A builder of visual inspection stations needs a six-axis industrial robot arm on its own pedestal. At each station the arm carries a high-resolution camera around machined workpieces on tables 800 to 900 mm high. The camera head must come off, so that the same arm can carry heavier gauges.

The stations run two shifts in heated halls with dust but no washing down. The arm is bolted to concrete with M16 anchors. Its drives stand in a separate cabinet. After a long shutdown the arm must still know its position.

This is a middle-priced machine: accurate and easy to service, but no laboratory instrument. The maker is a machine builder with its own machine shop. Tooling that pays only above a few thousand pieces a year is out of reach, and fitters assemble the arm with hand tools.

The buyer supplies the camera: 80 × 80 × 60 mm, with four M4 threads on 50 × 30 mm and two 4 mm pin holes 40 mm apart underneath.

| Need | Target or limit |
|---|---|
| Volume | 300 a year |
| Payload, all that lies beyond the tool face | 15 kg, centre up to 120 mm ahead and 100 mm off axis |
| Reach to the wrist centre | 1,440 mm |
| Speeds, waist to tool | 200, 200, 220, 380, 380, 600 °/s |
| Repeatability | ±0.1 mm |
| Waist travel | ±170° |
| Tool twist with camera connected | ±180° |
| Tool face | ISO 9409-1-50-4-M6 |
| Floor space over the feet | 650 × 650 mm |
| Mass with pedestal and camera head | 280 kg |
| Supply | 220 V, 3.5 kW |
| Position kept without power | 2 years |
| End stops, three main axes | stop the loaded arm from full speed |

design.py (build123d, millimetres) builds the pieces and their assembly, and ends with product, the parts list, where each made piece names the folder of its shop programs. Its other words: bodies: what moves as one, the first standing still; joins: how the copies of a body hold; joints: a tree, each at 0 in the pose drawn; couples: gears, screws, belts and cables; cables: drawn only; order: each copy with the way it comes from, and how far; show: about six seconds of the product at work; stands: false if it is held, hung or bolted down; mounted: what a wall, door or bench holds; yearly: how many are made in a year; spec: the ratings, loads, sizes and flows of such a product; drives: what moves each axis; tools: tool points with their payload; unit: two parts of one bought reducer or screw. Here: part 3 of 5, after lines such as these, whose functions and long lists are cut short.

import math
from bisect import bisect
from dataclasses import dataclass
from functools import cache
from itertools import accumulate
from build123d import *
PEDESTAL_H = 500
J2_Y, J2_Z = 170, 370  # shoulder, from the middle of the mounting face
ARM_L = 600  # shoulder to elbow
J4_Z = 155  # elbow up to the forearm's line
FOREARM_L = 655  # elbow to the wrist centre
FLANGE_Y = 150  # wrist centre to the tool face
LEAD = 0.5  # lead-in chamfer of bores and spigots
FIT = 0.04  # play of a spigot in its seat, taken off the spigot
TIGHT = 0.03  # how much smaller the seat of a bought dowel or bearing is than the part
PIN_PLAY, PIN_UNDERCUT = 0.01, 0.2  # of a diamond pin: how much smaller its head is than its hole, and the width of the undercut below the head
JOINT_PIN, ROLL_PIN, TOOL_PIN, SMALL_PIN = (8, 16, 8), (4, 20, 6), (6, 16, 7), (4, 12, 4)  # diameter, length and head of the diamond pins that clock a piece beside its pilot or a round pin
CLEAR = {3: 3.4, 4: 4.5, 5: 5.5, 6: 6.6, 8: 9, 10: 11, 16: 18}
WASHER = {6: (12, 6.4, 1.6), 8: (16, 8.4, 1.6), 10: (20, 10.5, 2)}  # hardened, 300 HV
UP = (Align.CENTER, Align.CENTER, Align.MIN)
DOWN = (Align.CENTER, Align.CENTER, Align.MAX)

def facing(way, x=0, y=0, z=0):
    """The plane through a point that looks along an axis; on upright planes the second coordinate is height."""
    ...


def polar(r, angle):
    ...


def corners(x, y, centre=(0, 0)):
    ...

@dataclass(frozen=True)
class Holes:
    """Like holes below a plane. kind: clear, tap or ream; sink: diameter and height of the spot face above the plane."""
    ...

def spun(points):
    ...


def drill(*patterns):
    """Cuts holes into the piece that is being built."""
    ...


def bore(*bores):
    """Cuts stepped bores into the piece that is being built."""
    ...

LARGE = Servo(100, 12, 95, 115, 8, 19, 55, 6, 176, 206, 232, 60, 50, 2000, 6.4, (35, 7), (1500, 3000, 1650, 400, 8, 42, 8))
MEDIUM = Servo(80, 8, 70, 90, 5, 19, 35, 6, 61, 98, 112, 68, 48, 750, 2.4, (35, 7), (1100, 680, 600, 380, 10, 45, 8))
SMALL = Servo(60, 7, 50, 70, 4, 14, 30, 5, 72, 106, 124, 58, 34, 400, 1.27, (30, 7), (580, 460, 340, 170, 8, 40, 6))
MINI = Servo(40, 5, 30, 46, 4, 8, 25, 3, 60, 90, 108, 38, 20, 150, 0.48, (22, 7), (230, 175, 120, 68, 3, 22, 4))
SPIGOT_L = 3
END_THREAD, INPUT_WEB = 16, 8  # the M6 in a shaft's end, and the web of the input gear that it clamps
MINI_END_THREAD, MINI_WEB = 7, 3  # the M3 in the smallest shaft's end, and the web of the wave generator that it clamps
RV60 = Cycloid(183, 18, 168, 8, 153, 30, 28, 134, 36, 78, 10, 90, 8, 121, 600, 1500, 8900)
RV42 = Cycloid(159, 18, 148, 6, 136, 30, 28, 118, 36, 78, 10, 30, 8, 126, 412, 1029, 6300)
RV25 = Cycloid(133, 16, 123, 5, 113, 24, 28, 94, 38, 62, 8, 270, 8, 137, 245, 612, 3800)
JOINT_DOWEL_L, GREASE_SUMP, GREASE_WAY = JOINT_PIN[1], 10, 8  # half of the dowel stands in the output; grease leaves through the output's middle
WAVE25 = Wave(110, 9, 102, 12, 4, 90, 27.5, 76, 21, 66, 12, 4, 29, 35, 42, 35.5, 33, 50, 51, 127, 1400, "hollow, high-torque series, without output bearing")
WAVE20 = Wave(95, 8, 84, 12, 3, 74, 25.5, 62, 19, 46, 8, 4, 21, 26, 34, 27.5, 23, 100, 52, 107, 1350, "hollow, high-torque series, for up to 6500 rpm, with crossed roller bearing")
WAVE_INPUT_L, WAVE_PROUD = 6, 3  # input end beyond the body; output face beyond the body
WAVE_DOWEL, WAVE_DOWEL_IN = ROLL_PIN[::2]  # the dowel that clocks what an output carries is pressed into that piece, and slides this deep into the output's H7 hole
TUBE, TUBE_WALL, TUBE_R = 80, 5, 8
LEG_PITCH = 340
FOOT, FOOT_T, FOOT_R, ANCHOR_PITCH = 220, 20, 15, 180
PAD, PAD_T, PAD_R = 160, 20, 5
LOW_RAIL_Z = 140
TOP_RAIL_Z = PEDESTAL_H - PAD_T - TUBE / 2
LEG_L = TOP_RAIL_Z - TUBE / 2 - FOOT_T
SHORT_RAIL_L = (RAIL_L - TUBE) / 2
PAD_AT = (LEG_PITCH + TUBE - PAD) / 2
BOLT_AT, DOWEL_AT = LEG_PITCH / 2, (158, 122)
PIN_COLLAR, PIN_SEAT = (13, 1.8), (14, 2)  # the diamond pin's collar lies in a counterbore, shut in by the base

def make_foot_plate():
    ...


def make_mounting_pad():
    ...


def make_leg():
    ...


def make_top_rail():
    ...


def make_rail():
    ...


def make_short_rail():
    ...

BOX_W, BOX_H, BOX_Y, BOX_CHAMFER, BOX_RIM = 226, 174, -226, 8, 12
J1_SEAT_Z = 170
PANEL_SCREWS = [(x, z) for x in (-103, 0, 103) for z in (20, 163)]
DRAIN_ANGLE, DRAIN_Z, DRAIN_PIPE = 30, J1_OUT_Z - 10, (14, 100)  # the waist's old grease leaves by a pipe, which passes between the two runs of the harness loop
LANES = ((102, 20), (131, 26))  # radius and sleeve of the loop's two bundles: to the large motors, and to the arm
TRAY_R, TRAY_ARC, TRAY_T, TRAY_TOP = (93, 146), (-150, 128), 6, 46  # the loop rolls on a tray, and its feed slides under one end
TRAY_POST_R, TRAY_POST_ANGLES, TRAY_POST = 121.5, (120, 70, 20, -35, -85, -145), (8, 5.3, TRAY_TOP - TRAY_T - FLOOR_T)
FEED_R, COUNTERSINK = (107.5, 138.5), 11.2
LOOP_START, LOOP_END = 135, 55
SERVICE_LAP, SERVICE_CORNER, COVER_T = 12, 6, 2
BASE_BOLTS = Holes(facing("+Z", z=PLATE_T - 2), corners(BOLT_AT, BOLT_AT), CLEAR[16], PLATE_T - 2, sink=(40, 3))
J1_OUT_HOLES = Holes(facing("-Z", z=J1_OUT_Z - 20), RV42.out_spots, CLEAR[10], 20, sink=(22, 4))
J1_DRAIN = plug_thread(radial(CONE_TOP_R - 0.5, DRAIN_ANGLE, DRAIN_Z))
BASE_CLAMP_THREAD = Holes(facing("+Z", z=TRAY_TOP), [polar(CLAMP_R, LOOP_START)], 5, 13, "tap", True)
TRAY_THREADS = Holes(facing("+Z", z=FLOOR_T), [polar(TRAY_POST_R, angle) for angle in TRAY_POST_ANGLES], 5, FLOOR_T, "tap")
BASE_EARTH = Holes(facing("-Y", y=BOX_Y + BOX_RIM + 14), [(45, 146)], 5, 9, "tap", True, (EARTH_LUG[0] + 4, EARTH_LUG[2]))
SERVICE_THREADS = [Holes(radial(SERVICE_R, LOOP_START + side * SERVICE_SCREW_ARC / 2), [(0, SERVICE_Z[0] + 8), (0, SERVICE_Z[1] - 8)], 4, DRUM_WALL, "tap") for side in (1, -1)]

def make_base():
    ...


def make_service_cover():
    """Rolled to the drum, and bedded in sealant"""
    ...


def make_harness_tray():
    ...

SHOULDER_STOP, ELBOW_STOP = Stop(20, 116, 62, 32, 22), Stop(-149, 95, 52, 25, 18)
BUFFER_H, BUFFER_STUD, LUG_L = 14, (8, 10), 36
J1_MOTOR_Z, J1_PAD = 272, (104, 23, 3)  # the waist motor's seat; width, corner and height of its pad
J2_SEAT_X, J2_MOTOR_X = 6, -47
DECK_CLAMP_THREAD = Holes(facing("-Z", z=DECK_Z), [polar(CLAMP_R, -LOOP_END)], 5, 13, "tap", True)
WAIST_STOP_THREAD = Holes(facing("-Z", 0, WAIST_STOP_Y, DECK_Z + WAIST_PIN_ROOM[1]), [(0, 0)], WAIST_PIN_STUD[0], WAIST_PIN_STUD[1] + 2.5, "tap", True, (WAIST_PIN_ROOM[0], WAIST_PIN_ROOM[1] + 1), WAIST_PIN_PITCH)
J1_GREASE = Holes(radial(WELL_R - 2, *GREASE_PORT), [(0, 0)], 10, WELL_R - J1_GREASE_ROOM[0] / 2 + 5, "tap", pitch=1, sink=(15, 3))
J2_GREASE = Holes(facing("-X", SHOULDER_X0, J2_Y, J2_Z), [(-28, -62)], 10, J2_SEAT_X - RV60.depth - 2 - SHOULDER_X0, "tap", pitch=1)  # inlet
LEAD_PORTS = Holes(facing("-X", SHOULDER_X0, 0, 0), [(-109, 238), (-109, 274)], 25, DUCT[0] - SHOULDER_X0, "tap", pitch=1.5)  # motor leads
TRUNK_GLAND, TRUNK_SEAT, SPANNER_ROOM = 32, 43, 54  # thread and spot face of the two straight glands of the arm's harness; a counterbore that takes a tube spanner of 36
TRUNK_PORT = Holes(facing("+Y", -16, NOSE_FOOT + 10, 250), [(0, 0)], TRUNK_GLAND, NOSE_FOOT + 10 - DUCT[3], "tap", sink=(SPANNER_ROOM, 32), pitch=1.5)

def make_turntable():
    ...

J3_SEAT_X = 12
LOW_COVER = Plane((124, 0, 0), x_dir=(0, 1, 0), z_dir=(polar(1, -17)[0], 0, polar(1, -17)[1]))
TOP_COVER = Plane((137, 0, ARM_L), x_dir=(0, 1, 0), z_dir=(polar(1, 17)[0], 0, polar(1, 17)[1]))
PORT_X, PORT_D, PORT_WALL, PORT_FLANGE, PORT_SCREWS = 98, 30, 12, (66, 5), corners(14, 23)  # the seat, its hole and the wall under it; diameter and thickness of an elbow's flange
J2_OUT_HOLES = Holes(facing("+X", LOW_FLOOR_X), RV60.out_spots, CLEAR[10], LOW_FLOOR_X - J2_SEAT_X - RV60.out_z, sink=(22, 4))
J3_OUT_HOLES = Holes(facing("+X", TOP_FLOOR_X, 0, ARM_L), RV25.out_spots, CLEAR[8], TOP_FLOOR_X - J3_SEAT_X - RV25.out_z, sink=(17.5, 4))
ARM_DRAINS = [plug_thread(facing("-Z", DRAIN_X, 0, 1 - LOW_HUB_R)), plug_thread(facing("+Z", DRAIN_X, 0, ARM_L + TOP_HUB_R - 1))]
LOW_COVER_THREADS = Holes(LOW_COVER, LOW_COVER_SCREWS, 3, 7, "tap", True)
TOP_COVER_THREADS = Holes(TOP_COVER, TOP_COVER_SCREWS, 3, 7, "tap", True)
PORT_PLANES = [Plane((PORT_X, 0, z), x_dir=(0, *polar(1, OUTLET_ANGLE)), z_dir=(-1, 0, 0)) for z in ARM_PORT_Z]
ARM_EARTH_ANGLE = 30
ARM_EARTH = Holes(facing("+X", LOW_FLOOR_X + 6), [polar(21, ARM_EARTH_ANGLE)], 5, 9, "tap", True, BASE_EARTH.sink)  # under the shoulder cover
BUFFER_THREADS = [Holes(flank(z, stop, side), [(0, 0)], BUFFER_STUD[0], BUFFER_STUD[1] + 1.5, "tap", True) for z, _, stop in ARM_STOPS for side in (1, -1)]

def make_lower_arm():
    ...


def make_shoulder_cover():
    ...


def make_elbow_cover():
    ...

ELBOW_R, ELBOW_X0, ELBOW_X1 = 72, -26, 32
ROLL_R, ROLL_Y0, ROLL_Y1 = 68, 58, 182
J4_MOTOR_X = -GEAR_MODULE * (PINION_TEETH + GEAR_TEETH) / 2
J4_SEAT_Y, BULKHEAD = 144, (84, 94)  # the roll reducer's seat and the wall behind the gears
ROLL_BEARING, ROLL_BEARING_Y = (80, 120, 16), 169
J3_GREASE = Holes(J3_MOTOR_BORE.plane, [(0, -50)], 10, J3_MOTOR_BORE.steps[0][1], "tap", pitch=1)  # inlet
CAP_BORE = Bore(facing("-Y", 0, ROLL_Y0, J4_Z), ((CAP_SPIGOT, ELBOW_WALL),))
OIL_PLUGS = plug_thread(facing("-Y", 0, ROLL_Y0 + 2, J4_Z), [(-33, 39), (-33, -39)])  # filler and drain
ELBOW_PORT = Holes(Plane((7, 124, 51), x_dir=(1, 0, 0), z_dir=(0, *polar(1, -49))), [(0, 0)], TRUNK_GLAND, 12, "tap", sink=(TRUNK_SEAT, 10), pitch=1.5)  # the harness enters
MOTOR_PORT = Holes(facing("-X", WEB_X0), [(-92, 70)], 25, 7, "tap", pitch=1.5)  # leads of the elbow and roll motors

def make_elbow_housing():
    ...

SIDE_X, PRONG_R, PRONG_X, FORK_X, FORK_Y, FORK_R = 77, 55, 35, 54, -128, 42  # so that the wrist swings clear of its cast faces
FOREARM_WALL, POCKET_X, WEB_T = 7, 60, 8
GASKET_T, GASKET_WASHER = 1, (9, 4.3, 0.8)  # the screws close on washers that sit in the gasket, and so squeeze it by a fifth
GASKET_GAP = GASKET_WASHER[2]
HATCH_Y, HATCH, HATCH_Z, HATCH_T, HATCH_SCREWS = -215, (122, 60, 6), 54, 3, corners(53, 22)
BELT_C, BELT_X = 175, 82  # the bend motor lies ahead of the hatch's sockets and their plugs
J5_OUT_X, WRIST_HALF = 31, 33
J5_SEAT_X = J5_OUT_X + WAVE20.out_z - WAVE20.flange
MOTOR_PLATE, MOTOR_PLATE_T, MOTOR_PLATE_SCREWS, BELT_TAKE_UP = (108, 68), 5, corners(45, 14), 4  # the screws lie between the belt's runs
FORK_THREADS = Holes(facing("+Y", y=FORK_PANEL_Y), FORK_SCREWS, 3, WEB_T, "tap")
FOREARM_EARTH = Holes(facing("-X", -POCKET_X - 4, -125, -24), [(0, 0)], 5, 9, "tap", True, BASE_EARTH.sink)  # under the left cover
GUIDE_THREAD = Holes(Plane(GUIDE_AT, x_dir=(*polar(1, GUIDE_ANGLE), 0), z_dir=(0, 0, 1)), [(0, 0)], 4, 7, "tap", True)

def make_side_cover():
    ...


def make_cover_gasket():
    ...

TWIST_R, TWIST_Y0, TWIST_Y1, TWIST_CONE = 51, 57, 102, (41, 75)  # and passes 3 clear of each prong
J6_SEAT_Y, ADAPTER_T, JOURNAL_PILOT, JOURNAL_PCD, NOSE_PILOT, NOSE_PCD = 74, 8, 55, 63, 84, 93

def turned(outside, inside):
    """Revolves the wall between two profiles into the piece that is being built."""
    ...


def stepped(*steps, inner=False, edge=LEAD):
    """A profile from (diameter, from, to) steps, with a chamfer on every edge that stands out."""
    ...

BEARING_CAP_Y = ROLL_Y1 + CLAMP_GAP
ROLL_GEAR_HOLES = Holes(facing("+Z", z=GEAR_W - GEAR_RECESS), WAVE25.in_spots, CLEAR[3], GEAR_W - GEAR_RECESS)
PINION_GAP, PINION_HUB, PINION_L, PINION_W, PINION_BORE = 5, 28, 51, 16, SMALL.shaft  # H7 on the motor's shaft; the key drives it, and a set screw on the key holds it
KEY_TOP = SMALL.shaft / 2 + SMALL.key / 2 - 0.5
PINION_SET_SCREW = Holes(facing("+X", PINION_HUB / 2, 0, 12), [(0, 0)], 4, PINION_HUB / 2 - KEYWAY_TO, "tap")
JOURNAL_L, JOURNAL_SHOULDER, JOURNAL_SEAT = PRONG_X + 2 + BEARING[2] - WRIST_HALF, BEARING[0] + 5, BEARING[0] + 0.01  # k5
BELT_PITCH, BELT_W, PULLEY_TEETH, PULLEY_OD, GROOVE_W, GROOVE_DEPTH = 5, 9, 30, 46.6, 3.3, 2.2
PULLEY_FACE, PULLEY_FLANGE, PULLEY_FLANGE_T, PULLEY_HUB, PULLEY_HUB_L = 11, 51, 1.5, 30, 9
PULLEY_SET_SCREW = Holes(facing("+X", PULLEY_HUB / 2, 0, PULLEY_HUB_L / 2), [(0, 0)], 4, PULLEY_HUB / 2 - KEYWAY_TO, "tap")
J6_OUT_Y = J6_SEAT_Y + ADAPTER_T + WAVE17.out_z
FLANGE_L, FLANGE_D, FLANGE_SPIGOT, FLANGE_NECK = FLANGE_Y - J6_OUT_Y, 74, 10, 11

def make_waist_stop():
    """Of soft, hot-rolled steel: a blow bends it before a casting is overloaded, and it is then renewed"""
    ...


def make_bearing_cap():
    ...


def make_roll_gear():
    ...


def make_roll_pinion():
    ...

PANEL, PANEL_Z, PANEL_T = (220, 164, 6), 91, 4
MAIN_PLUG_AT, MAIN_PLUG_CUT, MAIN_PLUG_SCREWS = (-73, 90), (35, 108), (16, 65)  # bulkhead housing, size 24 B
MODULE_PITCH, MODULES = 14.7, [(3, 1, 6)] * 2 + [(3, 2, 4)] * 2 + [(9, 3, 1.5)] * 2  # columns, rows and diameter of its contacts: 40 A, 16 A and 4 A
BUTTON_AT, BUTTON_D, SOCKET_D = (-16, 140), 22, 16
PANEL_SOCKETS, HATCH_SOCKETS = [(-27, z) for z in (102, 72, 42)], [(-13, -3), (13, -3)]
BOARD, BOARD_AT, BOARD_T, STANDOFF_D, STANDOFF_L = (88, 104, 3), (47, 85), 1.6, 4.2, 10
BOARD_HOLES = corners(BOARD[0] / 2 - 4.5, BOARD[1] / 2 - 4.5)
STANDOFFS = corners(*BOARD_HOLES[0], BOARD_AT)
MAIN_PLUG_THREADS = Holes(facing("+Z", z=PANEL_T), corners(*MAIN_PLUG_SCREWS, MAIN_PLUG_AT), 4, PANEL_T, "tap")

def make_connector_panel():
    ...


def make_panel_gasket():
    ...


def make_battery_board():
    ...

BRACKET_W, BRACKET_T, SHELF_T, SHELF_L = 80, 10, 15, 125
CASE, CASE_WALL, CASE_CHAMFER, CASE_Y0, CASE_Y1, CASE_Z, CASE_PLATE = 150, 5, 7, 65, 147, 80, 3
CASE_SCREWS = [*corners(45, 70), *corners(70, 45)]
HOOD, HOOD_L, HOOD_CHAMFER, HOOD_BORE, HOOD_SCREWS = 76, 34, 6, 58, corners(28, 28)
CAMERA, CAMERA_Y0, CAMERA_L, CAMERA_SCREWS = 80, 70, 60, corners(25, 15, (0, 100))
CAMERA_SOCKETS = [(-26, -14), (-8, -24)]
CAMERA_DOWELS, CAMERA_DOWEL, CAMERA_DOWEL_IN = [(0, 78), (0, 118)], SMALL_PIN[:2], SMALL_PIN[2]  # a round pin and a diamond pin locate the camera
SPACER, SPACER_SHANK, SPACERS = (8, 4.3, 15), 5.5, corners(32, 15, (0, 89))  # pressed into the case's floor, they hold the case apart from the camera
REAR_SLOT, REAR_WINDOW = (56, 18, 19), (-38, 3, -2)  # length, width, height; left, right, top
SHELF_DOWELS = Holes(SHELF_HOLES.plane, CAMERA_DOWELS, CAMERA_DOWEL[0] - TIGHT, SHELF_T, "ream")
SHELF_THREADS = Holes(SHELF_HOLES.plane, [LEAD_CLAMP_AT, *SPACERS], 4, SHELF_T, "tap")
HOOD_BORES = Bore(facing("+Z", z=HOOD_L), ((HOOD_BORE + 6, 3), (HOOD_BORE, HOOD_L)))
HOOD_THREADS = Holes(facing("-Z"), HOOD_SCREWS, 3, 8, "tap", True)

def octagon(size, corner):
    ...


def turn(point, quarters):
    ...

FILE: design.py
def make_camera_back():
    with BuildPart() as plate:
        with BuildSketch():
            Polygon(*octagon(CASE, CASE_CHAMFER), align=None)
            with Locations(CASE_SCREWS):
                Circle(CLEAR[3] / 2, mode=Mode.SUBTRACT)
            with Locations((0, REAR_SLOT[2])):
                SlotOverall(*REAR_SLOT[:2], mode=Mode.SUBTRACT)
            shelf, half, (left, right, top) = BRACKET_W / 2 - CASE_Z + 0.5, BRACKET_W / 2 + 0.5, REAR_WINDOW
            Polygon((-half, shelf - SHELF_T - 1), (half, shelf - SHELF_T - 1), (half, shelf), (right, shelf), (right, top), (left, top), (left, shelf), (-half, shelf), align=None, mode=Mode.SUBTRACT)
        extrude(amount=CASE_PLATE)
    return plate.part


def make_camera_front():
    with BuildPart() as plate:
        with BuildSketch():
            Polygon(*octagon(CASE, CASE_CHAMFER), align=None)
            Circle(HOOD_BORE / 2, mode=Mode.SUBTRACT)
            with Locations(*CASE_SCREWS, *HOOD_SCREWS):
                Circle(CLEAR[3] / 2, mode=Mode.SUBTRACT)
        extrude(amount=CASE_PLATE)
    return plate.part


def make_lens_hood():
    with BuildPart() as hood:
        with BuildSketch():
            Polygon(*octagon(HOOD, HOOD_CHAMFER), align=None)
        extrude(amount=HOOD_L)
        bore(HOOD_BORES)
        drill(HOOD_THREADS)
    return hood.part


# ---------------------------------------------------------------- bought: servos
def sleeve(outer, inner, z0, z1, mode=Mode.ADD):
    """Adds a ring or, with no inner diameter, a disc to the piece that is being built."""
    add(spun([(inner / 2, z0), (outer / 2, z0), (outer / 2, z1), (inner / 2, z1)]), mode=mode)


def fluted(m, inset=0):
    """A servo's section: a square with a flute at each corner for the flange screws."""
    with BuildSketch() as section:
        Polygon(*octagon(m.frame - 2 * inset, (m.frame - m.flat) / 2 - 0.06 * m.frame), align=None)
        with Locations(m.spots):
            Circle(m.screw + 0.6, mode=Mode.SUBTRACT)
        if m is LARGE:  # a fine rib beside each side
            with Locations([turn((m.frame / 2, side * (m.flat / 2 + 1.5)), k) for k in range(4) for side in (1, -1)]):
                Circle(1.5, mode=Mode.SUBTRACT)
    return section.sketch


@cache
def make_servo_housing(m):
    with BuildPart() as housing:
        with BuildSketch():
            Rectangle(m.frame, m.frame)
            Circle(m.pcd / 2 + m.screw + 0.5, mode=Mode.INTERSECT)
            with Locations(m.spots):
                Circle(CLEAR[m.screw] / 2, mode=Mode.SUBTRACT)
        extrude(amount=-m.flange)
        sleeve(m.spigot - FIT, 0, 0, SPIGOT_L)
        chamfer(housing.faces().sort_by(Axis.Z)[-1].edges(), 0.3)
        extrude(Pos(Z=-m.flange) * fluted(m), amount=m.stack - m.flange, dir=(0, 0, -1))
        extrude(Pos(Z=-m.stack) * fluted(m, 0.6), amount=1, dir=(0, 0, -1))  # seam of the brake's shield
        if m is LARGE:  # its shield tapers to the encoder, between ribs and tie screws
            with Locations((0, 0, -m.stack - 1)):
                Cone(m.cap / 2 + 4, m.frame / 2 - 6, m.shield - m.stack - 1, align=DOWN)
            extrude(Pos(Z=-m.stack - 1) * fluted(m, 1), amount=7, dir=(0, 0, -1))
            with BuildSketch(Plane.XZ, Plane.YZ):
                Polygon((m.frame / 2 - 2, -m.stack - 2), (2 - m.frame / 2, -m.stack - 2), (-m.cap / 2 - 9, 2 - m.shield), (m.cap / 2 + 9, 2 - m.shield), align=None)
            extrude(amount=5, both=True)
            with Locations(Plane.XY.offset(-m.stack - 8)):
                with PolarLocations(m.frame / 2 - 8, 4, 45):
                    Cylinder(6, 14, align=DOWN)
            with Locations(facing("+X", m.frame / 2, 0, POWER_SOCKET[0])):
                Box(POWER_SOCKET[1], POWER_SOCKET[1], 6, align=UP)
        else:
            extrude(Pos(Z=-m.stack - 1) * fluted(m), amount=m.shield - m.stack - 1, dir=(0, 0, -1))
        sleeve(m.spigot + 1, m.spigot - 2.4, 0, 2.2, Mode.SUBTRACT)  # O-ring groove
        sleeve(0.82 * m.frame, 0, 4 - m.stack, -m.flange - 4, Mode.SUBTRACT)
        sleeve(0.62 * m.frame, 0, 4 - m.shield, -m.stack - 2, Mode.SUBTRACT)
        sleeve(m.shaft + 0.1, 0, -m.shield, SPIGOT_L, Mode.SUBTRACT)  # the rotor's bearings
        sleeve(m.seal[0], 0, SPIGOT_L - m.seal[1], SPIGOT_L, Mode.SUBTRACT)
    return housing.part


@cache
def make_servo_stator(m):
    """Laminations with twelve wound teeth"""
    with BuildPart() as stator:
        sleeve(0.82 * m.frame, 0.48 * m.frame, 12 - m.stack, -m.flange - 12)
        with Locations((0, 0, (-m.stack - m.flange) / 2)):
            with PolarLocations(0.32 * m.frame, 12):
                Box(0.12 * m.frame, 0.11 * m.frame, m.stack - m.flange - 12)
    return stator.part


@cache
def make_servo_rotor(m):
    """Shaft with key, magnet drum, brake disc and code disc"""
    with BuildPart() as rotor:
        sleeve(m.shaft - 0.02, 0, -m.shield - 3, m.shaft_l)
        chamfer(rotor.faces().sort_by(Axis.Z)[-1].edges(), LEAD)
        sleeve(0.48 * m.frame - 1, 0, 12 - m.stack, -m.flange - 12)
        sleeve(0.56 * m.frame, 0, -m.stack - 5, -m.stack - 2.3)
        sleeve(0.6 * m.cap, 0, -m.shield - 4, -m.shield - 3)
        with BuildSketch(facing("+X", m.shaft / 2 - 2, 0, m.shaft_l / 2 + 3)):
            SlotOverall(m.shaft_l - 10, m.key - 0.02, rotation=90)
        extrude(amount=m.key / 2 + 1.5)
        if m.frame > SMALL.frame:
            sleeve(6, 0, m.shaft_l - END_THREAD, m.shaft_l, Mode.SUBTRACT)
        if m is MINI:
            sleeve(3, 0, m.shaft_l - MINI_END_THREAD, m.shaft_l, Mode.SUBTRACT)
    return rotor.part


@cache
def make_servo_brake(m):
    """Coil body and sprung armature of the 24 V holding brake"""
    with BuildPart() as brake:
        sleeve(0.62 * m.frame, m.shaft + 3, 4 - m.shield, -m.stack - 8.3)
        sleeve(0.6 * m.frame, m.shaft + 3, -m.stack - 8.3, -m.stack - 5.2)
    return brake.part


@cache
def make_servo_cap(m):
    with BuildPart() as cap:
        sleeve(m.cap, 0, -m.length, -m.shield)
        chamfer(cap.faces().sort_by(Axis.Z)[0].edges(), 2)
        sleeve(m.cap - 5, 0, 3 - m.length, -m.shield, Mode.SUBTRACT)
    return cap.part


@cache
def make_servo_encoder(m):
    """The encoder's board with its read head"""
    with BuildPart() as board:
        sleeve(m.cap - 5, 0, -m.shield - 8, -m.shield - 6.4)
        with Locations((0.22 * m.cap, 0, -m.shield - 6.4)):
            Box(6, 6, 1.6, align=UP)
    return board.part

@cache
def make_servo_seal(m):
    """Its lip faces the gearing, and keeps oil and grease from brake and encoder"""
    with BuildPart() as seal:
        add(Pos(Z=SPIGOT_L - m.seal[1]) * make_shaft_seal(m.shaft, *m.seal))
    return seal.part


POWER_SOCKET = (-97, 36)  # place along the large servo, size of the base
POWER_PLUG, SIGNAL_PLUG = (34, 84, 44), (20, 35, 30)  # diameter, rise to the bend, length after it


@cache
def make_round_plug(d, rise, reach):
    """An angled circular plug with its coupling nut on z = 0; it ends toward +x in its cable clamp."""
    with BuildPart() as plug:
        sleeve(0.8 * d, 0, 0, rise - 0.45 * d)
        sleeve(d, 0, 0.12 * rise, 0.36 * rise)
        with BuildSketch(Plane.XY.offset(0.42 * rise)):
            RegularPolygon(0.54 * d, 6)
        extrude(amount=0.16 * rise)
        with BuildSketch(Plane.XY.offset(rise - 0.45 * d)):
            Circle(0.4 * d)
        revolve(axis=Axis((0.45 * d, 0, rise - 0.45 * d), (0, 1, 0)), revolution_arc=90)
        with BuildSketch(facing("+X", 0.45 * d, 0, rise)):
            Circle(0.4 * d)
        extrude(amount=reach - 0.45 * d)
        with BuildSketch(facing("+X", reach - 0.4 * d, 0, rise)):
            RegularPolygon(0.54 * d, 6)
        extrude(amount=0.33 * d)
        with Locations(facing("+X", reach, 0, rise)):
            Cylinder(0.15 * d, 4, align=DOWN, mode=Mode.SUBTRACT)
    return plug.part


FLAT_PLUG, MINI_PLUG = (20, 16, 7), (12, 12, 4)


@cache
def make_flat_plug(size):
    with BuildPart() as plug:
        Box(*size, align=UP)
        chamfer(plug.faces().sort_by(Axis.Z)[-1].edges(), 1.5)
    return plug.part


@cache
def make_o_ring(bore_d, cord):
    with BuildPart() as seal:
        Torus((bore_d + cord) / 2, cord / 2)
    return seal.part


# ---------------------------------------------------------------- bought: reducers, bearing, seals, belt
RUN = 0.6  # room round what turns inside a bought unit
O_RING_Z, OUTLET_D, OUTLET_RING, OUTLET_GROOVE = -8, 23, (28, 2), 1.5  # the grease's way through a cycloidal output, and the O-ring round it


@cache
def make_cycloid_case(r):
    with BuildPart() as case:
        turned(stepped((r.pilot - FIT, -r.depth, 0), (r.od, 0, r.flange), (r.pilot, r.flange, r.nose)), stepped((r.out_d - 8, -r.depth, 4 - r.depth), (r.out_d + RUN, 4 - r.depth, r.nose), inner=True))
        sleeve(r.pilot + 1, r.pilot - 3.2, O_RING_Z - 1.4, O_RING_Z + 1.4, Mode.SUBTRACT)
        drill(Holes(facing("+Z", z=r.flange), r.spots, CLEAR[r.screw], r.flange - 0.4))
    return case.part


@cache
def make_cycloid_output(r):
    with BuildPart() as carrier:
        turned(stepped((r.out_d - FIT, 4.3 - r.depth, r.out_z)), [(34, 4.3 - r.depth), (34, 10), (OUTLET_D, 10), (OUTLET_D, r.out_z)])
        sleeve(OUTLET_RING[0] + 5.4, OUTLET_RING[0], r.out_z - OUTLET_GROOVE, r.out_z, Mode.SUBTRACT)
        with Locations(*[(x, y, r.out_z) for x, y in r.out_spots]):
            Hole(r.out_screw / 2, 2 * r.out_screw)
        with Locations((*r.dowel_spot, r.out_z)):
            Hole((r.dowel - TIGHT) / 2, JOINT_DOWEL_L / 2)
    return carrier.part


@cache
def make_cycloid_input(r, m, motor_z):
    """The input gear, cut to length, with a keyed socket for the motor's shaft."""
    with BuildPart() as gear:
        mouth, end, tip = motor_z + 5, motor_z + m.shaft_l, r.out_z - 6.5
        turned(stepped((32, mouth, end + 4), (20, end + 4, tip)), stepped((m.shaft, mouth, end), (CLEAR[6], end, end + INPUT_WEB), (11, end + INPUT_WEB, tip), inner=True, edge=0.3))
        with Locations((0, 0, mouth)):
            Box(m.shaft / 2 + m.key / 2, m.key, end - mouth, align=(Align.MIN, Align.CENTER, Align.MIN), mode=Mode.SUBTRACT)
    return gear.part


@cache
def make_wave_housing(w):
    with BuildPart() as case:
        front, seat = w.out_z - WAVE_PROUD, w.out_z - 11
        steps = [(w.body - FIT, -w.depth, 0)] * bool(w.depth) + [(w.od - FIT, 0, w.flange), (w.body - FIT, w.flange, front)]
        turned(stepped(*steps), stepped((w.shaft + RUN, -w.depth, seat - 0.3), (w.out_d + RUN, seat - 0.3, front), inner=True))
        drill(Holes(facing("+Z", z=w.flange), w.spots, CLEAR[w.screw], w.flange - 0.4))
    return case.part


@cache
def make_wave_output(w):
    with BuildPart() as disc:
        turned(stepped((w.out_d - FIT, w.out_z - 11, w.out_z)), stepped((w.shaft + RUN if w.depth else FLANGE_SPIGOT, w.out_z - 11, w.out_z), inner=True))
        with Locations(*[(x, y, w.out_z) for x, y in w.out_spots]):
            Hole(w.out_screw / 2, 9)
        with Locations((*w.dowel_spot, w.out_z)):
            Hole(WAVE_DOWEL / 2, WAVE_DOWEL_IN + 1)
    return disc.part


@cache
def make_wave_generator(w):
    with BuildPart() as shaft:
        if w.depth:
            turned(stepped((w.in_d - FIT, w.in_z, -w.depth - 0.4), (w.shaft, -w.depth - 0.4, w.out_z - 0.5)), stepped((w.bore, w.in_z, w.out_z - 0.5), inner=True, edge=0.3))
            with Locations(*[(x, y, w.in_z) for x, y in w.in_spots]):
                Cylinder(1.5, 5.4, align=UP, mode=Mode.SUBTRACT)
        else:
            end = MINI.shaft_l - ADAPTER_T  # the web bears on the motor shaft's end
            turned(stepped((w.shaft, -3, w.out_z - 11.5), (w.bore, w.out_z - 11.5, end + MINI_WEB)), stepped((w.bore, -3, end), (CLEAR[3], end, end + MINI_WEB), inner=True, edge=0.3))
            with Locations((0, 0, -3)):
                Box(MINI.shaft / 2 + MINI.key / 2, MINI.key, end + 2, align=(Align.MIN, Align.CENTER, Align.MIN), mode=Mode.SUBTRACT)
    return shaft.part


@cache
def make_bearing_ring(size, outer):
    with BuildPart() as race:
        middle = (size[0] + size[1]) / 2
        turned(stepped((size[1] if outer else middle - 0.1, 0, size[2])), stepped((middle + 0.1 if outer else size[0], 0, size[2]), inner=True))
        with Locations((0, 0, size[2] / 2)):
            Torus(middle / 2, size[2] / 4 + 0.05 * outer, mode=Mode.SUBTRACT if outer else Mode.ADD)
    return race.part


@cache
def make_shaft_seal(d, od, w):
    """DIN 3760 A; its closed side lies on z = 0."""
    with BuildPart() as seal:
        case = [(0.93, 0), (1, 0.1), (1, 0.9), (0.93, 1), (0.76, 1), (0.72, 0.95), (0.72, 0.28)]
        lip = [(0.3, 0.28), (0.25, 0.42), (0.36, 0.6), (0.36, 0.88), (0.23, 0.95), (0, 0.72), (0.2, 0.28), (0.22, 0)]
        with BuildSketch(Plane.XZ):
            Polygon(*[(d / 2 + a * (od - d) / 2, b * w) for a, b in case], *[(d / 2 + a * w, b * w) for a, b in lip], align=None)
        revolve(axis=Axis.Z)
    return seal.part


BELT_BACK, BELT_LAND, BELT_TOOTH = 1.2, 0.57, [(0.55, 1.9), (1.05, 1.55), (1.35, 0.95), (1.55, 0)]
PULLEY_PITCH_R = PULLEY_TEETH * BELT_PITCH / (2 * math.pi)
BELT_TEETH = PULLEY_TEETH + 2 * BELT_C // BELT_PITCH


def on_belt(s, h):
    """The point s along the loop and h outside its pitch line."""
    half = BELT_TEETH * BELT_PITCH / 2
    if s >= half:
        x, y = on_belt(s - half, h)
        return BELT_C - x, -y
    if s < BELT_C:
        return s, PULLEY_PITCH_R + h
    x, y = polar(PULLEY_PITCH_R + h, 90 - math.degrees((s - BELT_C) / PULLEY_PITCH_R))
    return BELT_C + x, y


def make_belt():
    with BuildPart() as belt:
        with BuildSketch():
            with Locations((BELT_C / 2, 0)):
                SlotCenterToCenter(BELT_C, 2 * (PULLEY_PITCH_R + BELT_BACK))
            tooth = [(-u, h) for u, h in BELT_TOOTH[::-1]] + BELT_TOOTH
            Polygon(*[on_belt((k + 0.5) * BELT_PITCH + u, -BELT_LAND - h) for k in range(BELT_TEETH) for u, h in tooth][::-1], align=None, mode=Mode.SUBTRACT)
        extrude(amount=BELT_W / 2, both=True)
    return belt.part


# ---------------------------------------------------------------- bought: fasteners and fittings
HEAD = {3: (5.5, 2.5), 4: (7, 3), 5: (8.5, 4), 6: (10, 5), 8: (13, 6), 10: (16, 8), 16: (24, 14)}
BUTTON_HEAD = {3: (5.7, 1.65, 2), 4: (7.6, 2.2, 2.5)}


def key_socket(across, top, depth):
    add(Solid.extrude(Face(Wire.make_polygon([(*polar(across / math.sqrt(3), 60 * k), top) for k in range(6)])), (0, 0, -depth)), mode=Mode.SUBTRACT)


@cache
def make_cap_screw(d, length):
    with BuildPart() as screw:
        head, across = HEAD[d]
        turned([(0.8 * d, -length), (d, 0.1 * d - length), (d, 0), (head, 0), (head, 0.9 * d), (head - 0.2 * d, d)], [(0, -length), (0, d)])
        key_socket(across, d, 0.55 * d)
    return screw.part


@cache
def make_button_screw(d, length):
    with BuildPart() as screw:
        head, high, across = BUTTON_HEAD[d]
        turned([(0.8 * d, -length), (d, 0.1 * d - length), (d, 0), (head, 0), (head, 0.15 * high), (0.85 * head, 0.6 * high), (0.55 * head, high)], [(0, -length), (0, high)])
        key_socket(across, high, 0.6 * high)
    return screw.part


@cache
def make_countersunk_screw(length):
    with BuildPart() as screw:
        turned([(4, -length), (5, 0.5 - length), (5, (5 - COUNTERSINK) / 2), (COUNTERSINK, 0)], [(0, -length), (0, 0)])
        key_socket(3, 0, 2)
    return screw.part


@cache
def make_set_screw():
    with BuildPart() as screw:
        turned([(3, -6), (4, -5.5), (4, 0)], [(0, -6), (0, 0)])
        key_socket(2, 0, 2.3)
    return screw.part


@cache
def make_dowel(d, length):
    with BuildPart() as pin:
        turned(stepped((d, 0, length), edge=d / 10), [(0, 0), (0, length)])
    return pin.part


@cache
def make_diamond_pin(d, length, head, collar=False):
    """A shank that is pressed in, an undercut, and a g6 head that is relieved along x, so that it locates only across."""
    with BuildPart() as pin:
        root = length - head
        turned(stepped((d, 0, root - PIN_UNDERCUT), (0.7 * d, root - PIN_UNDERCUT, root), (d - PIN_PLAY, root, length), edge=d / 10), [(0, 0), (0, length)])
        with BuildSketch(Plane.XY.offset(length)):
            Circle(d)
            Polygon((0.36 * d, 0), (0, 0.8 * d), (-0.36 * d, 0), (0, -0.8 * d), align=None, mode=Mode.SUBTRACT)
        extrude(amount=-head, mode=Mode.SUBTRACT)
        if collar:
            seat = root - PIN_SEAT[1]
            sleeve(PIN_COLLAR[0], 0, seat, seat + PIN_COLLAR[1])
    return pin.part


@cache
def make_camera_spacer():
    with BuildPart() as spacer:
        turned(stepped((SPACER_SHANK, 0.5 - CASE_WALL, 0), (SPACER[0], 0, SPACER[2]), edge=0.3), [(SPACER[1], 0.5 - CASE_WALL), SPACER[1:]])
    return spacer.part


@cache
def make_spacer(outer, inner, length):
    with BuildPart() as spacer:
        sleeve(outer, inner, 0, length)
    return spacer.part


@cache
def make_screw_plug():
    with BuildPart() as plug:
        turned([(9, -8), (10, -7.5), (10, 0), (14, 0), (14, 2.5), (13, 3)], [(0, -8), (0, 3)])
        key_socket(5, 3, 5)
    return plug.part


def make_drain_pipe():
    """Extension for a grease line, M10 x 1 at both ends; its hexagon lies outside the drum, on sealant."""
    d, length = DRAIN_PIPE
    with BuildPart() as pipe:
        with BuildSketch(Plane.XY.offset(length)):
            RegularPolygon(8.5, 6, major_radius=False)
            Circle(d / 2, mode=Mode.SUBTRACT)
        extrude(amount=-6)
        turned([(9, -8), (10, -7.5), (10, 0), (d, 0), (d, length)], [(6, -8), (6, length - 12), (10, length - 10), (10, length)])
    return pipe.part


@cache
def make_buffer(d, high, stud):
    with BuildPart() as buffer:
        sleeve(d, 0, 0, high)
        fillet(buffer.faces().sort_by(Axis.Z)[-1].edges(), 1)
        sleeve(stud[0], 0, -stud[1], 0)
        key_socket(stud[0] / 2, high, high / 2)
    return buffer.part


# Crimp ring terminal M5 of the earth leads; the wire leaves along +x
RING_HOLE = 5.3  # hole in the ring
RING_B = 9.5  # ring's outer diameter
RING_T = 0.8  # ring thickness
RING_F = 7.3  # from the stud's axis to the sleeve
RING_H = 10.5  # sleeve length
RING_BARREL = 4.0  # barrel's outer diameter; its bore is BARREL - 2 T
RING_BARRELL = 4.8  # barrel length
RING_SLEEVE = 4.9  # sleeve diameter before crimping


def make_ring_terminal():
    with BuildPart() as terminal:
        with BuildSketch():
            Circle(RING_B / 2)
            with Locations((RING_F / 2 - 0.1, 0)):
                Rectangle(RING_F - 0.2, 0.85 * RING_BARREL)  # the neck, which runs into the barrel
            Circle(RING_HOLE / 2, mode=Mode.SUBTRACT)
        extrude(amount=RING_T)
        with BuildSketch(Plane.YZ.offset(RING_F - 0.8)):
            with Locations((0, RING_BARREL / 2)):
                Circle(RING_BARREL / 2)
                Circle(RING_BARREL / 2 - RING_T, mode=Mode.SUBTRACT)
        extrude(amount=RING_BARRELL)
    return terminal.part


def make_ring_sleeve():
    with BuildPart() as sleeve:
        with BuildSketch(Plane.YZ.offset(RING_F)):
            with Locations((0, RING_BARREL / 2)):
                Circle(RING_SLEEVE / 2)
                Circle(RING_BARREL / 2 + 0.03, mode=Mode.SUBTRACT)
        extrude(amount=RING_H)
        fillet(sleeve.edges().filter_by(GeomType.CIRCLE).group_by(Axis.X)[-1].sort_by(SortBy.RADIUS)[-1], 0.2)
    return sleeve.part


@cache
def make_cable_bush(d, across, bore_d):
    """Screw-in gland with a fine thread; the slit rubber insert that seals and grips the leads is left out"""
    with BuildPart() as bush:
        with BuildSketch():
            RegularPolygon(across / 2, 6, major_radius=False)
        extrude(amount=4)
        sleeve(d, 0, -6, 6)
        sleeve(bore_d, 0, -6, 6, Mode.SUBTRACT)
    return bush.part


TRUNK_D, GLAND_L, GLAND_HEX = LANES[1][1], 34, 36
OUTLET_R, OUTLET_L, OUTLET_OD = 28, 52, 32  # an elbow's bend, its reach and its body


@cache
def make_trunk_gland():
    """Its cap nut closes a collet on trunk and sleeve"""
    with BuildPart() as gland:
        with BuildSketch(Plane.XY, Plane.XY.offset(GLAND_L - 14)):
            RegularPolygon(GLAND_HEX / 2, 6, major_radius=False)
        extrude(amount=10)
        sleeve(TRUNK_GLAND, 0, -8, GLAND_L)
        fillet(gland.faces().sort_by(Axis.Z)[-1].edges(), 2)
        sleeve(TRUNK_D, 0, -8, GLAND_L, Mode.SUBTRACT)
    return gland.part


@cache
def make_trunk_elbow():
    """Its flange lies on z = 0 and its outlet points to +x, where two screws draw a saddle down on trunk and sleeve"""
    with BuildPart() as elbow:
        sleeve(PORT_FLANGE[0], 0, 0, PORT_FLANGE[1])
        with Locations(PORT_SCREWS):
            Cylinder(CLEAR[5] / 2, PORT_FLANGE[1], align=UP, mode=Mode.SUBTRACT)
        with Locations((OUTLET_L - 7, 0, OUTLET_R)):
            Box(12, 52, 12)
            with GridLocations(0, 42, 1, 2):
                Cylinder(HEAD[4][0] / 2, 10, align=UP)
        for d, mode in ((OUTLET_OD, Mode.ADD), (TRUNK_D, Mode.SUBTRACT)):
            with BuildSketch():
                Circle(d / 2)
            revolve(axis=Axis((OUTLET_R, 0, 0), (0, 1, 0)), revolution_arc=90, mode=mode)
            with BuildSketch(facing("+X", OUTLET_R, 0, OUTLET_R)):
                Circle(d / 2)
            extrude(amount=OUTLET_L - OUTLET_R, mode=mode)
        with Locations((OUTLET_L - 6, 0, OUTLET_R)):  # the gap under the saddle
            Box(16, 60, 2, mode=Mode.SUBTRACT)
            with GridLocations(0, 42, 1, 2):
                with Locations((-1, 0)):
                    Cylinder(2, 2)
    return elbow.part


@cache
def make_twin_clamp(size, bores, screw, shift=0):
    """A split block about its screw; bores: place and diameter of each."""
    with BuildPart() as clamp:
        with Locations((shift, 0)):
            Box(*size, align=UP)
        with BuildSketch(Plane.XZ):
            for x, d in bores:
                with Locations((x, size[2] / 2)):
                    Circle(d / 2)
        extrude(amount=size[1], both=True, mode=Mode.SUBTRACT)
        Cylinder(CLEAR[screw] / 2, size[2], align=UP, mode=Mode.SUBTRACT)
    return clamp.part


@cache
def make_lock_nut(d):
    with BuildPart() as nut:
        with BuildSketch():
            RegularPolygon(d / 2 + 2, 6, major_radius=False)
            Circle(d / 2, mode=Mode.SUBTRACT)
        extrude(amount=-3)
    return nut.part


@cache
def make_round_socket():
    """M12 panel feed-through, IEC 61076-2-101, with an M16 x 1.5 mounting thread; it takes a plug on each side."""
    with BuildPart() as socket:
        with BuildSketch():
            RegularPolygon(9.5, 6, major_radius=False)
        extrude(amount=3)
        sleeve(SOCKET_D, 0, -11, 0)
        sleeve(15, 0, 3, 8)
        sleeve(12, 8, 1, 8, Mode.SUBTRACT)
        sleeve(12, 0, -11, -4, Mode.SUBTRACT)
    return socket.part


LEAD_PLUG_L = 38


@cache
def make_lead_plug():
    """Straight M12 plug, IEC 61076-2-101, moulded on its lead; z = 0 is the socket's mouth"""
    with BuildPart() as plug:
        turned([(11, -6), (12, -5.5), (12, 0), (14.5, 0), (14.5, 11), (13, 11), (13, 26), (9, LEAD_PLUG_L)], [(0, -6), (0, LEAD_PLUG_L - 4), (6, LEAD_PLUG_L - 4), (6, LEAD_PLUG_L)])
    return plug.part


def make_release_button():
    """The button lies below a guard collar; its travel is left out"""
    with BuildPart() as button:
        turned([(BUTTON_D, -30), (BUTTON_D, 0), (40, 0), (40, 3), (38, 4), (29, 4), (28, 8), (24, 8), (24, 4), (21, 4), (21, 5), (19, 6)], [(0, -30), (0, 6)])
    return button.part


def make_main_connector():
    """Heavy-duty bulkhead connector, size 24 B, with one locking lever and six modules."""
    with BuildPart() as connector:
        with BuildSketch():
            RectangleRounded(43, 140, 4)
            with Locations(corners(*MAIN_PLUG_SCREWS)):
                Circle(CLEAR[4] / 2, mode=Mode.SUBTRACT)
        extrude(amount=4)
        with BuildSketch():
            RectangleRounded(43, 118, 5)
        extrude(amount=27)
        with BuildSketch(Plane.XY.offset(27)):
            RectangleRounded(37, 112, 3)
        extrude(amount=-12, mode=Mode.SUBTRACT)
        with Locations((0, 0, -14)):
            Box(MAIN_PLUG_CUT[0] - 2, MAIN_PLUG_CUT[1] - 4, 38, align=UP)
        with BuildSketch(Plane.XY.offset(24)):
            for k, (columns, rows, d) in enumerate(MODULES):
                with Locations((0, (k - (len(MODULES) - 1) / 2) * MODULE_PITCH)):
                    with GridLocations(30 / columns, 12 / rows, columns, rows):
                        Circle(d / 2)
        extrude(amount=-6, mode=Mode.SUBTRACT)
        with BuildSketch(Plane.XZ.offset(60.5), Plane.XZ.offset(-59)):  # the lever's cheeks, and its grip
            Polygon((-8, 9), (10, 9), (30, 14), (30, 24), (-2, 24), align=None)
        extrude(amount=1.5, dir=(0, 1, 0))
        with Locations((27, 0, 19)):
            Box(6, 120, 8)
    return connector.part


def make_camera():
    """Area camera; y runs from its back to the lens mount, z from its optical axis."""
    with BuildPart() as camera:
        with BuildSketch(facing("+Y")):
            Polygon(*octagon(CAMERA, 5), align=None)
        extrude(amount=CAMERA_L)
        with BuildSketch(facing("-Y")):
            with Locations(CAMERA_SOCKETS):
                Circle(7.5)
        extrude(amount=13)
        with BuildSketch(facing("-Y", y=-13)):
            with Locations(CAMERA_SOCKETS):
                Circle(5)
        extrude(amount=-6, mode=Mode.SUBTRACT)
        with BuildSketch(facing("+Y", y=CAMERA_L)):
            Circle(21)
        extrude(amount=-8, mode=Mode.SUBTRACT)
        with Locations(*[(x, y - CAMERA_Y0, -CAMERA / 2) for x, y in CAMERA_SCREWS]):
            Cylinder(2, 7, align=UP, mode=Mode.SUBTRACT)
        with Locations(*[(x, y - CAMERA_Y0, -CAMERA / 2) for x, y in CAMERA_DOWELS]):
            Cylinder(2, CAMERA_DOWEL_IN + 1, align=UP, mode=Mode.SUBTRACT)
    return camera.part


def make_lens():
    with BuildPart() as lens:
        turned([(42, -6), (42, 0), (50, 0), (50, 14), (54, 14), (54, 30), (51, 30), (51, 40)], [(0, -6), (0, 36), (44, 34), (47, 40)])
    return lens.part


# ---------------------------------------------------------------- places
BASE = Pos(0, 0, PEDESTAL_H)
ARM = BASE * Pos(0, J2_Y, J2_Z)
ELBOW = ARM * Pos(0, 0, ARM_L)
WRIST = ELBOW * Pos(0, FOREARM_L, J4_Z)
TOOL = WRIST * Pos(0, FLANGE_Y, 0)
FLIP = Rot(180, 0, 0)


def at(link, way, x=0, y=0, z=0):
    return link * facing(way, x, y, z).location


def spread(place, spots, z=0):
    return [place * Pos(x, y, z) for x, y in spots]


def spoke(spot, z):
    """A pin's place beside a pilot, with x pointing away from the pilot."""
    return Pos(*spot, z) * Rot(Z=math.degrees(math.atan2(spot[1], spot[0])))


def seats(link, holes, lift=0):
    return [link * seat for seat in holes.seats(lift)]


J1_UNIT, J1_MOTOR = at(BASE, "-Z", z=J1_SEAT_Z), at(BASE, "-Z", z=J1_MOTOR_Z) * Rot(Z=180)
J2_UNIT, J2_MOTOR = at(ARM, "+X", J2_SEAT_X), at(ARM, "+X", J2_MOTOR_X) * Rot(Z=-90)
J3_UNIT, J3_MOTOR = at(ELBOW, "+X", J3_SEAT_X), at(ELBOW, "+X", ELBOW_X0)
J4_UNIT, J4_MOTOR = at(ELBOW, "+Y", 0, J4_SEAT_Y, J4_Z), at(ELBOW, "+Y", J4_MOTOR_X, ROLL_Y0, J4_Z) * Rot(Z=-90)
J5_UNIT, J5_MOTOR = at(WRIST, "-X", J5_SEAT_X + WAVE20.flange), at(WRIST, "+X", POCKET_X, -BELT_C) * Rot(Z=180)
J6_UNIT, J6_MOTOR = at(WRIST, "+Y", y=J6_SEAT_Y + ADAPTER_T), at(WRIST, "+Y", y=J6_SEAT_Y)
HUB = J4_UNIT * Pos(Z=WAVE25.out_z)
ROLL_BEARING_AT, BEARING_CAP_AT, REAR_CAP_AT = at(ELBOW, "+Y", 0, ROLL_BEARING_Y, J4_Z), at(ELBOW, "+Y", 0, BEARING_CAP_Y, J4_Z), ELBOW * CAP_BORE.plane.location
GEAR = J4_UNIT * Pos(Z=WAVE25.in_z) * FLIP
PINION = J4_MOTOR * Pos(Z=PINION_GAP)
PULLEY = J5_MOTOR * Pos(Z=MOTOR_PLATE_T + 1)
BIG_PULLEY = J5_UNIT * Pos(Z=WAVE20.in_z) * FLIP
JOURNAL_AT = at(WRIST, "-X", -WRIST_HALF)
RETAINER_AT = JOURNAL_AT * Pos(Z=JOURNAL_L)
NOSE = at(WRIST, "+Y", y=TWIST_Y1)
FLANGE = at(WRIST, "+Y", y=J6_OUT_Y)
PANEL_AT = at(BASE, "-Y", y=BOX_Y - GASKET_GAP)
BOARD_PLACE = PANEL_AT * Pos(*BOARD_AT, PANEL_T - STANDOFF_L) * Rot(0, 180, 0)
HATCH_AT = WRIST * Pos(0, HATCH_Y, HATCH_Z)
COVERS = [WRIST * Rot(0, a, 0) * Pos(X=SIDE_X) for a in (0, 180)]
BACK, FRONT = at(TOOL, "-Y", 0, CASE_Y0, CASE_Z), at(TOOL, "+Y", 0, CASE_Y1, CASE_Z)
QUARTERS = [Rot(Z=90 * k) for k in range(4)]
LEGS = corners(LEG_PITCH / 2, LEG_PITCH / 2)
DOWEL_LINE, DOWEL_IN = Rot(Z=math.degrees(math.atan2(DOWEL_AT[1], DOWEL_AT[0]))), 16
CYCLOIDS = ((J1_UNIT, RV42), (J2_UNIT, RV60), (J3_UNIT, RV25))
FORK_COVER_AT = WRIST * FORK_THREADS.plane.location
LARGE_MOTORS, SMALL_MOTORS = (J1_MOTOR, J2_MOTOR), (J4_MOTOR, J5_MOTOR)
ENCODER_Z = -(LARGE.shield + LARGE.length) / 2
POWER_PLUGS = [at(m, "+X", LARGE.frame / 2 + 6, 0, POWER_SOCKET[0]) * Rot(Z=a) for m, a in zip(LARGE_MOTORS, (90, 180))]
SIGNAL_PLUGS = [at(m, "+X", LARGE.cap / 2, 0, ENCODER_Z) * Rot(Z=a) for m, a in zip(LARGE_MOTORS, (90, 180))]
MINI_PLUGS = [at(J6_MOTOR, "+X", MINI.frame / 2, 0, z) for z in (-MINI.stack - 7, 7 - MINI.shield)]
FLAT_PLUGS = [at(place, "+X", m.frame / 2, 0, z) for place, m in ((J3_MOTOR, MEDIUM), (J4_MOTOR, SMALL), (J5_MOTOR, SMALL)) for z in (14 - m.stack, 12 - m.shield)]
BUSHES = [*seats(BASE, LEAD_PORTS), *seats(ELBOW, MOTOR_PORT)]
GLANDS, TRUNK_ELBOWS = [*seats(BASE, TRUNK_PORT), *seats(ELBOW, ELBOW_PORT)], [ARM * plane.location for plane in PORT_PLANES]
CLAMPS = [seats(BASE, BASE_CLAMP_THREAD)[0] * Rot(Z=LOOP_START), seats(BASE, DECK_CLAMP_THREAD)[0] * Rot(Z=-LOOP_END)]
LEAD_CLAMPS = [*seats(WRIST, GUIDE_THREAD), seats(TOOL, SHELF_THREADS)[0] * Rot(Z=90)]
CAMERA_PINS = seats(TOOL, SHELF_DOWELS, CAMERA_DOWEL_IN - CAMERA_DOWEL[1])
PIPE_AT = seats(BASE, J1_DRAIN)[0]
SCREW_PLUGS = [PIPE_AT * Pos(Z=DRAIN_PIPE[1]), *[seat for link, patterns in ((BASE, (J1_GREASE, J2_GREASE)), (ARM, ARM_DRAINS), (ELBOW, (J3_GREASE, OIL_PLUGS))) for holes in patterns for seat in seats(link, holes)]]
EARTHS = [seats(BASE, BASE_EARTH)[0] * Rot(Z=180), seats(ARM, ARM_EARTH)[0] * Rot(Z=ARM_EARTH_ANGLE), *seats(WRIST, FOREARM_EARTH)]
SOCKETS = [*spread(PANEL_AT, PANEL_SOCKETS, PANEL_T), *spread(HATCH_AT, HATCH_SOCKETS, HATCH_T)]
LEAD_PLUGS = [p * Pos(Z=-11) * FLIP for p in SOCKETS]

if __name__ == "__main__":
    foot, leg, top_rail, rail, short_rail, pad = make_foot_plate(), make_leg(), make_top_rail(), make_rail(), make_short_rail(), make_mounting_pad()
    side_cover, cover_gasket = make_side_cover(), make_cover_gasket()
    assembly = Compound(children=[
        *[Pos(x, y) * foot for x, y in LEGS],  # Foot plate
        *[Pos(x, y, FOOT_T + LEG_L / 2) * Rot(Z=90 + 90 * (k > 1) * 2) * Rot(Y=90) * leg for k, (x, y) in enumerate(LEGS)],  # Leg
        *[q * Pos(0, LEG_PITCH / 2, TOP_RAIL_Z) * top_rail for q in QUARTERS],  # Top rail
        *[q * Pos(0, LEG_PITCH / 2, LOW_RAIL_Z) * rail for q in QUARTERS],  # Rail
        Pos(Z=TOP_RAIL_Z) * rail,  # Rail-5
        *[q * Pos((TUBE + SHORT_RAIL_L) / 2, 0, TOP_RAIL_Z) * short_rail for q in QUARTERS[1::2]],  # Short rail
        *[q * Pos(PAD_AT, PAD_AT, PEDESTAL_H - PAD_T) * pad for q in QUARTERS],  # Mounting pad
        BASE * Pos(*DOWEL_AT, -DOWEL_IN) * make_dowel(10, 30),  # Base dowel-1
        BASE * Rot(Z=180) * Pos(*DOWEL_AT, -DOWEL_IN) * DOWEL_LINE * make_diamond_pin(10, 30, 30 - DOWEL_IN, collar=True),  # Diamond pin-1
        BASE * make_base(),  # Base-1
        *[p * make_spacer(30, 17, 3) for p in seats(BASE, BASE_BOLTS)],  # Base washer
        *[p * make_cap_screw(16, 35) for p in seats(BASE, BASE_BOLTS, 3)],  # Base screw
        *[p * make_spacer(*TRAY_POST) for p in seats(BASE, TRAY_THREADS)],  # Tray spacer
        BASE * Pos(Z=TRAY_TOP - TRAY_T) * make_harness_tray(),  # Harness tray-1
        *[p * make_countersunk_screw(45) for p in spread(BASE, TRAY_THREADS.spots, TRAY_TOP)],  # Tray screw
        PIPE_AT * make_drain_pipe(),  # Drain pipe-1
        BASE * make_service_cover(),  # Service cover-1
        *[p * make_button_screw(4, 8) for holes in SERVICE_THREADS for p in seats(BASE, holes, COVER_T)],  # Service cover screw
        PANEL_AT * Pos(Z=-GASKET_GAP) * make_panel_gasket(),  # Panel gasket-1
        *[p * make_spacer(*GASKET_WASHER) for p in spread(PANEL_AT, PANEL_SCREWS, -GASKET_GAP)],  # Panel washer
        PANEL_AT * make_connector_panel(),  # Connector panel-1
        *[p * make_button_screw(4, 10) for p in spread(PANEL_AT, PANEL_SCREWS, PANEL_T)],  # Panel screw
        PANEL_AT * Pos(*MAIN_PLUG_AT, PANEL_T) * make_main_connector(),  # Main connector-1
        *[p * make_cap_screw(4, 8) for p in seats(PANEL_AT, MAIN_PLUG_THREADS, 4)],  # Connector screw
        PANEL_AT * Pos(*BUTTON_AT, PANEL_T) * make_release_button(),  # Release button-1

        PANEL_AT * Pos(*BUTTON_AT) * make_lock_nut(BUTTON_D),  # Button nut-1
        *[p * make_round_socket() for p in SOCKETS],  # Socket
        *[p * make_lock_nut(SOCKET_D) for p in (*spread(PANEL_AT, PANEL_SOCKETS), *spread(HATCH_AT, HATCH_SOCKETS))],  # Socket nut
        *[p * make_lead_plug() for p in LEAD_PLUGS],  # Lead plug
        *[p * FLIP * make_spacer(STANDOFF_D, 3, STANDOFF_L) for p in spread(PANEL_AT, STANDOFFS, PANEL_T)],  # Standoff
        BOARD_PLACE * make_battery_board(),  # Battery board-1
        *[p * make_cap_screw(3, 8) for p in spread(BOARD_PLACE, BOARD_HOLES, BOARD_T)],  # Board screw
        BASE * make_turntable(),  # Turntable-1
        *[p * make_waist_stop() for p in seats(BASE, WAIST_STOP_THREAD)],  # Waist stop
        J1_UNIT * make_cycloid_case(RV42),  # Waist reducer case-1
        J1_UNIT * make_cycloid_output(RV42),  # Waist reducer output-1
        J1_UNIT * Pos(Z=O_RING_Z) * make_o_ring(RV42.pilot - 3.2, 2),  # Waist reducer O-ring-1
        J1_UNIT * Rot(Z=180) * make_cycloid_input(RV42, LARGE, J1_SEAT_Z - J1_MOTOR_Z),  # Waist input gear-1
        *[p * make_cap_screw(6, 30) for p in spread(J1_UNIT, RV42.spots, RV42.flange)],  # Waist case screw
        J2_UNIT * make_cycloid_case(RV60),  # Shoulder reducer case-1
        J2_UNIT * make_cycloid_output(RV60),  # Shoulder reducer output-1
        J2_UNIT * Pos(Z=O_RING_Z) * make_o_ring(RV60.pilot - 3.2, 2),  # Shoulder reducer O-ring-1
        J2_UNIT * Rot(Z=-90) * make_cycloid_input(RV60, LARGE, J2_MOTOR_X - J2_SEAT_X),  # Shoulder input gear-1
        *[p * make_cap_screw(8, 30) for p in spread(J2_UNIT, RV60.spots, RV60.flange)],  # Shoulder case screw
        *[unit * spoke(r.dowel_spot, r.out_z - JOINT_DOWEL_L / 2) * make_diamond_pin(*JOINT_PIN) for unit, r in CYCLOIDS],  # Joint dowel
        *[unit * Pos(Z=r.out_z - OUTLET_GROOVE / 2) * make_o_ring(*OUTLET_RING) for unit, r in CYCLOIDS],  # Output O-ring
        *[p * make_spacer(*WASHER[10]) for p in seats(BASE, J1_OUT_HOLES)],  # Waist output washer
        *[p * make_cap_screw(10, 35) for p in seats(BASE, J1_OUT_HOLES, WASHER[10][2])],  # Waist output screw
        *[p * make_servo_housing(LARGE) for p in LARGE_MOTORS],  # Large motor housing
        *[p * make_servo_stator(LARGE) for p in LARGE_MOTORS],  # Large motor stator
        *[p * make_servo_rotor(LARGE) for p in LARGE_MOTORS],  # Large motor rotor
        *[p * make_servo_brake(LARGE) for p in LARGE_MOTORS],  # Large motor brake
        *[p * make_servo_encoder(LARGE) for p in LARGE_MOTORS],  # Large motor encoder
        *[p * make_servo_cap(LARGE) for p in LARGE_MOTORS],  # Large motor cap
        *[p * make_servo_seal(LARGE) for p in LARGE_MOTORS],  # Large motor seal
        *[p * Pos(Z=1.1) * make_o_ring(LARGE.spigot - 2.4, 1.5) for p in LARGE_MOTORS],  # Large motor O-ring
        *[p * make_round_plug(*POWER_PLUG) for p in POWER_PLUGS],  # Power plug
        *[p * make_round_plug(*SIGNAL_PLUG) for p in SIGNAL_PLUGS],  # Encoder plug
        *[p * make_cap_screw(8, 25) for m in LARGE_MOTORS for p in spread(m * FLIP, LARGE.spots, LARGE.flange)],  # Large motor screw
        ARM * make_lower_arm(),  # Lower arm-1
        *[p * make_spacer(*WASHER[10]) for p in seats(ARM, J2_OUT_HOLES)],  # Shoulder output washer
        *[p * make_cap_screw(10, 45) for p in seats(ARM, J2_OUT_HOLES, WASHER[10][2])],  # Shoulder output screw
        *[p * make_spacer(*WASHER[8]) for p in seats(ARM, J3_OUT_HOLES)],  # Elbow output washer
        *[p * make_cap_screw(8, 45) for p in seats(ARM, J3_OUT_HOLES, WASHER[8][2])],  # Elbow output screw
        ARM * LOW_COVER.location * make_shoulder_cover(),  # Shoulder cover-1
        ARM * TOP_COVER.location * make_elbow_cover(),  # Elbow cover-1
        *[p * make_button_screw(3, 8) for holes in (LOW_COVER_THREADS, TOP_COVER_THREADS) for p in seats(ARM, holes, COVER_T)],  # Hub cover screw
        *[p * make_buffer(SHOULDER_STOP.d, BUFFER_H, BUFFER_STUD) for holes in BUFFER_THREADS[:2] for p in seats(ARM, holes)],  # Buffer
        *[p * make_buffer(ELBOW_STOP.d, BUFFER_H, BUFFER_STUD) for holes in BUFFER_THREADS[2:] for p in seats(ARM, holes)],  # Elbow buffer
        ELBOW * make_elbow_housing(),  # Elbow housing-1
        J3_UNIT * make_cycloid_case(RV25),  # Elbow reducer case-1
        J3_UNIT * make_cycloid_output(RV25),  # Elbow reducer output-1
        J3_UNIT * Pos(Z=O_RING_Z) * make_o_ring(RV25.pilot - 3.2, 2),  # Elbow reducer O-ring-1
        J3_UNIT * make_cycloid_input(RV25, MEDIUM, ELBOW_X0 - J3_SEAT_X),  # Elbow input gear-1
        *[p * make_cap_screw(5, 30) for p in spread(J3_UNIT, RV25.spots, RV25.flange)],  # Elbow case screw
        *[p * Pos(Z=m.shaft_l + INPUT_WEB) * make_cap_screw(6, 20) for p, m in ((J1_MOTOR, LARGE), (J2_MOTOR, LARGE), (J3_MOTOR, MEDIUM))],  # Input gear screw
        J3_MOTOR * make_servo_housing(MEDIUM),  # Elbow motor housing-1
        J3_MOTOR * make_servo_stator(MEDIUM),  # Elbow motor stator-1
        J3_MOTOR * make_servo_rotor(MEDIUM),  # Elbow motor rotor-1
        J3_MOTOR * make_servo_brake(MEDIUM),  # Elbow motor brake-1
        J3_MOTOR * make_servo_encoder(MEDIUM),  # Elbow motor encoder-1
        J3_MOTOR * make_servo_cap(MEDIUM),  # Elbow motor cap-1
        J3_MOTOR * make_servo_seal(MEDIUM),  # Elbow motor seal-1
        J3_MOTOR * Pos(Z=1.1) * make_o_ring(MEDIUM.spigot - 2.4, 1.5),  # Elbow motor O-ring-1
        *[p * make_flat_plug(FLAT_PLUG) for p in FLAT_PLUGS[:2]],  # Elbow motor plug
        *[p * make_cap_screw(5, 20) for p in spread(J3_MOTOR * FLIP, MEDIUM.spots, MEDIUM.flange)],  # Elbow motor screw
        J4_UNIT * make_wave_housing(WAVE25),  # Roll reducer housing-1
        J4_UNIT * make_wave_output(WAVE25),  # Roll reducer output-1
        J4_UNIT * make_wave_generator(WAVE25),  # Roll wave generator-1
        *[p * make_cap_screw(4, 20) for p in spread(J4_UNIT, WAVE25.spots, WAVE25.flange)],  # Roll case screw
        GEAR * make_roll_gear(),  # Roll gear-1
        *[p * make_cap_screw(3, 16) for p in seats(GEAR, ROLL_GEAR_HOLES)],  # Roll gear screw
        PINION * make_roll_pinion(),  # Roll pinion-1
        *[p * Pos(Z=KEY_TOP + 6 - hub / 2) * make_set_screw() for place, holes, hub in ((PINION, PINION_SET_SCREW, PINION_HUB), (PULLEY, PULLEY_SET_SCREW, PULLEY_HUB)) for p in seats(place, holes)],  # Set screw
        *[p * make_servo_housing(SMALL) for p in SMALL_MOTORS],  # Small motor housing
        *[p * make_servo_stator(SMALL) for p in SMALL_MOTORS],  # Small motor stator
        *[p * make_servo_rotor(SMALL) for p in SMALL_MOTORS],  # Small motor rotor
        *[p * make_servo_brake(SMALL) for p in SMALL_MOTORS],  # Small motor brake
        *[p * make_servo_encoder(SMALL) for p in SMALL_MOTORS],  # Small motor encoder
        *[p * make_servo_cap(SMALL) for p in SMALL_MOTORS],  # Small motor cap
        *[p * make_servo_seal(SMALL) for p in SMALL_MOTORS],  # Small motor seal
        J4_MOTOR * Pos(Z=1.1) * make_o_ring(SMALL.spigot - 2.4, 1.5),  # Roll motor O-ring-1
        *[p * make_flat_plug(FLAT_PLUG) for p in FLAT_PLUGS[2:]],  # Small motor plug
        *[p * make_cap_screw(4, 16) for p in spread(J4_MOTOR * FLIP, SMALL.spots, SMALL.flange)],  # Roll motor screw
        ROLL_BEARING_AT * make_bearing_ring(ROLL_BEARING, False),  # Roll bearing inner ring-1
        ROLL_BEARING_AT * make_bearing_ring(ROLL_BEARING, True),  # Roll bearing outer ring-1
        BEARING_CAP_AT * make_bearing_cap(),  # Bearing cap-1
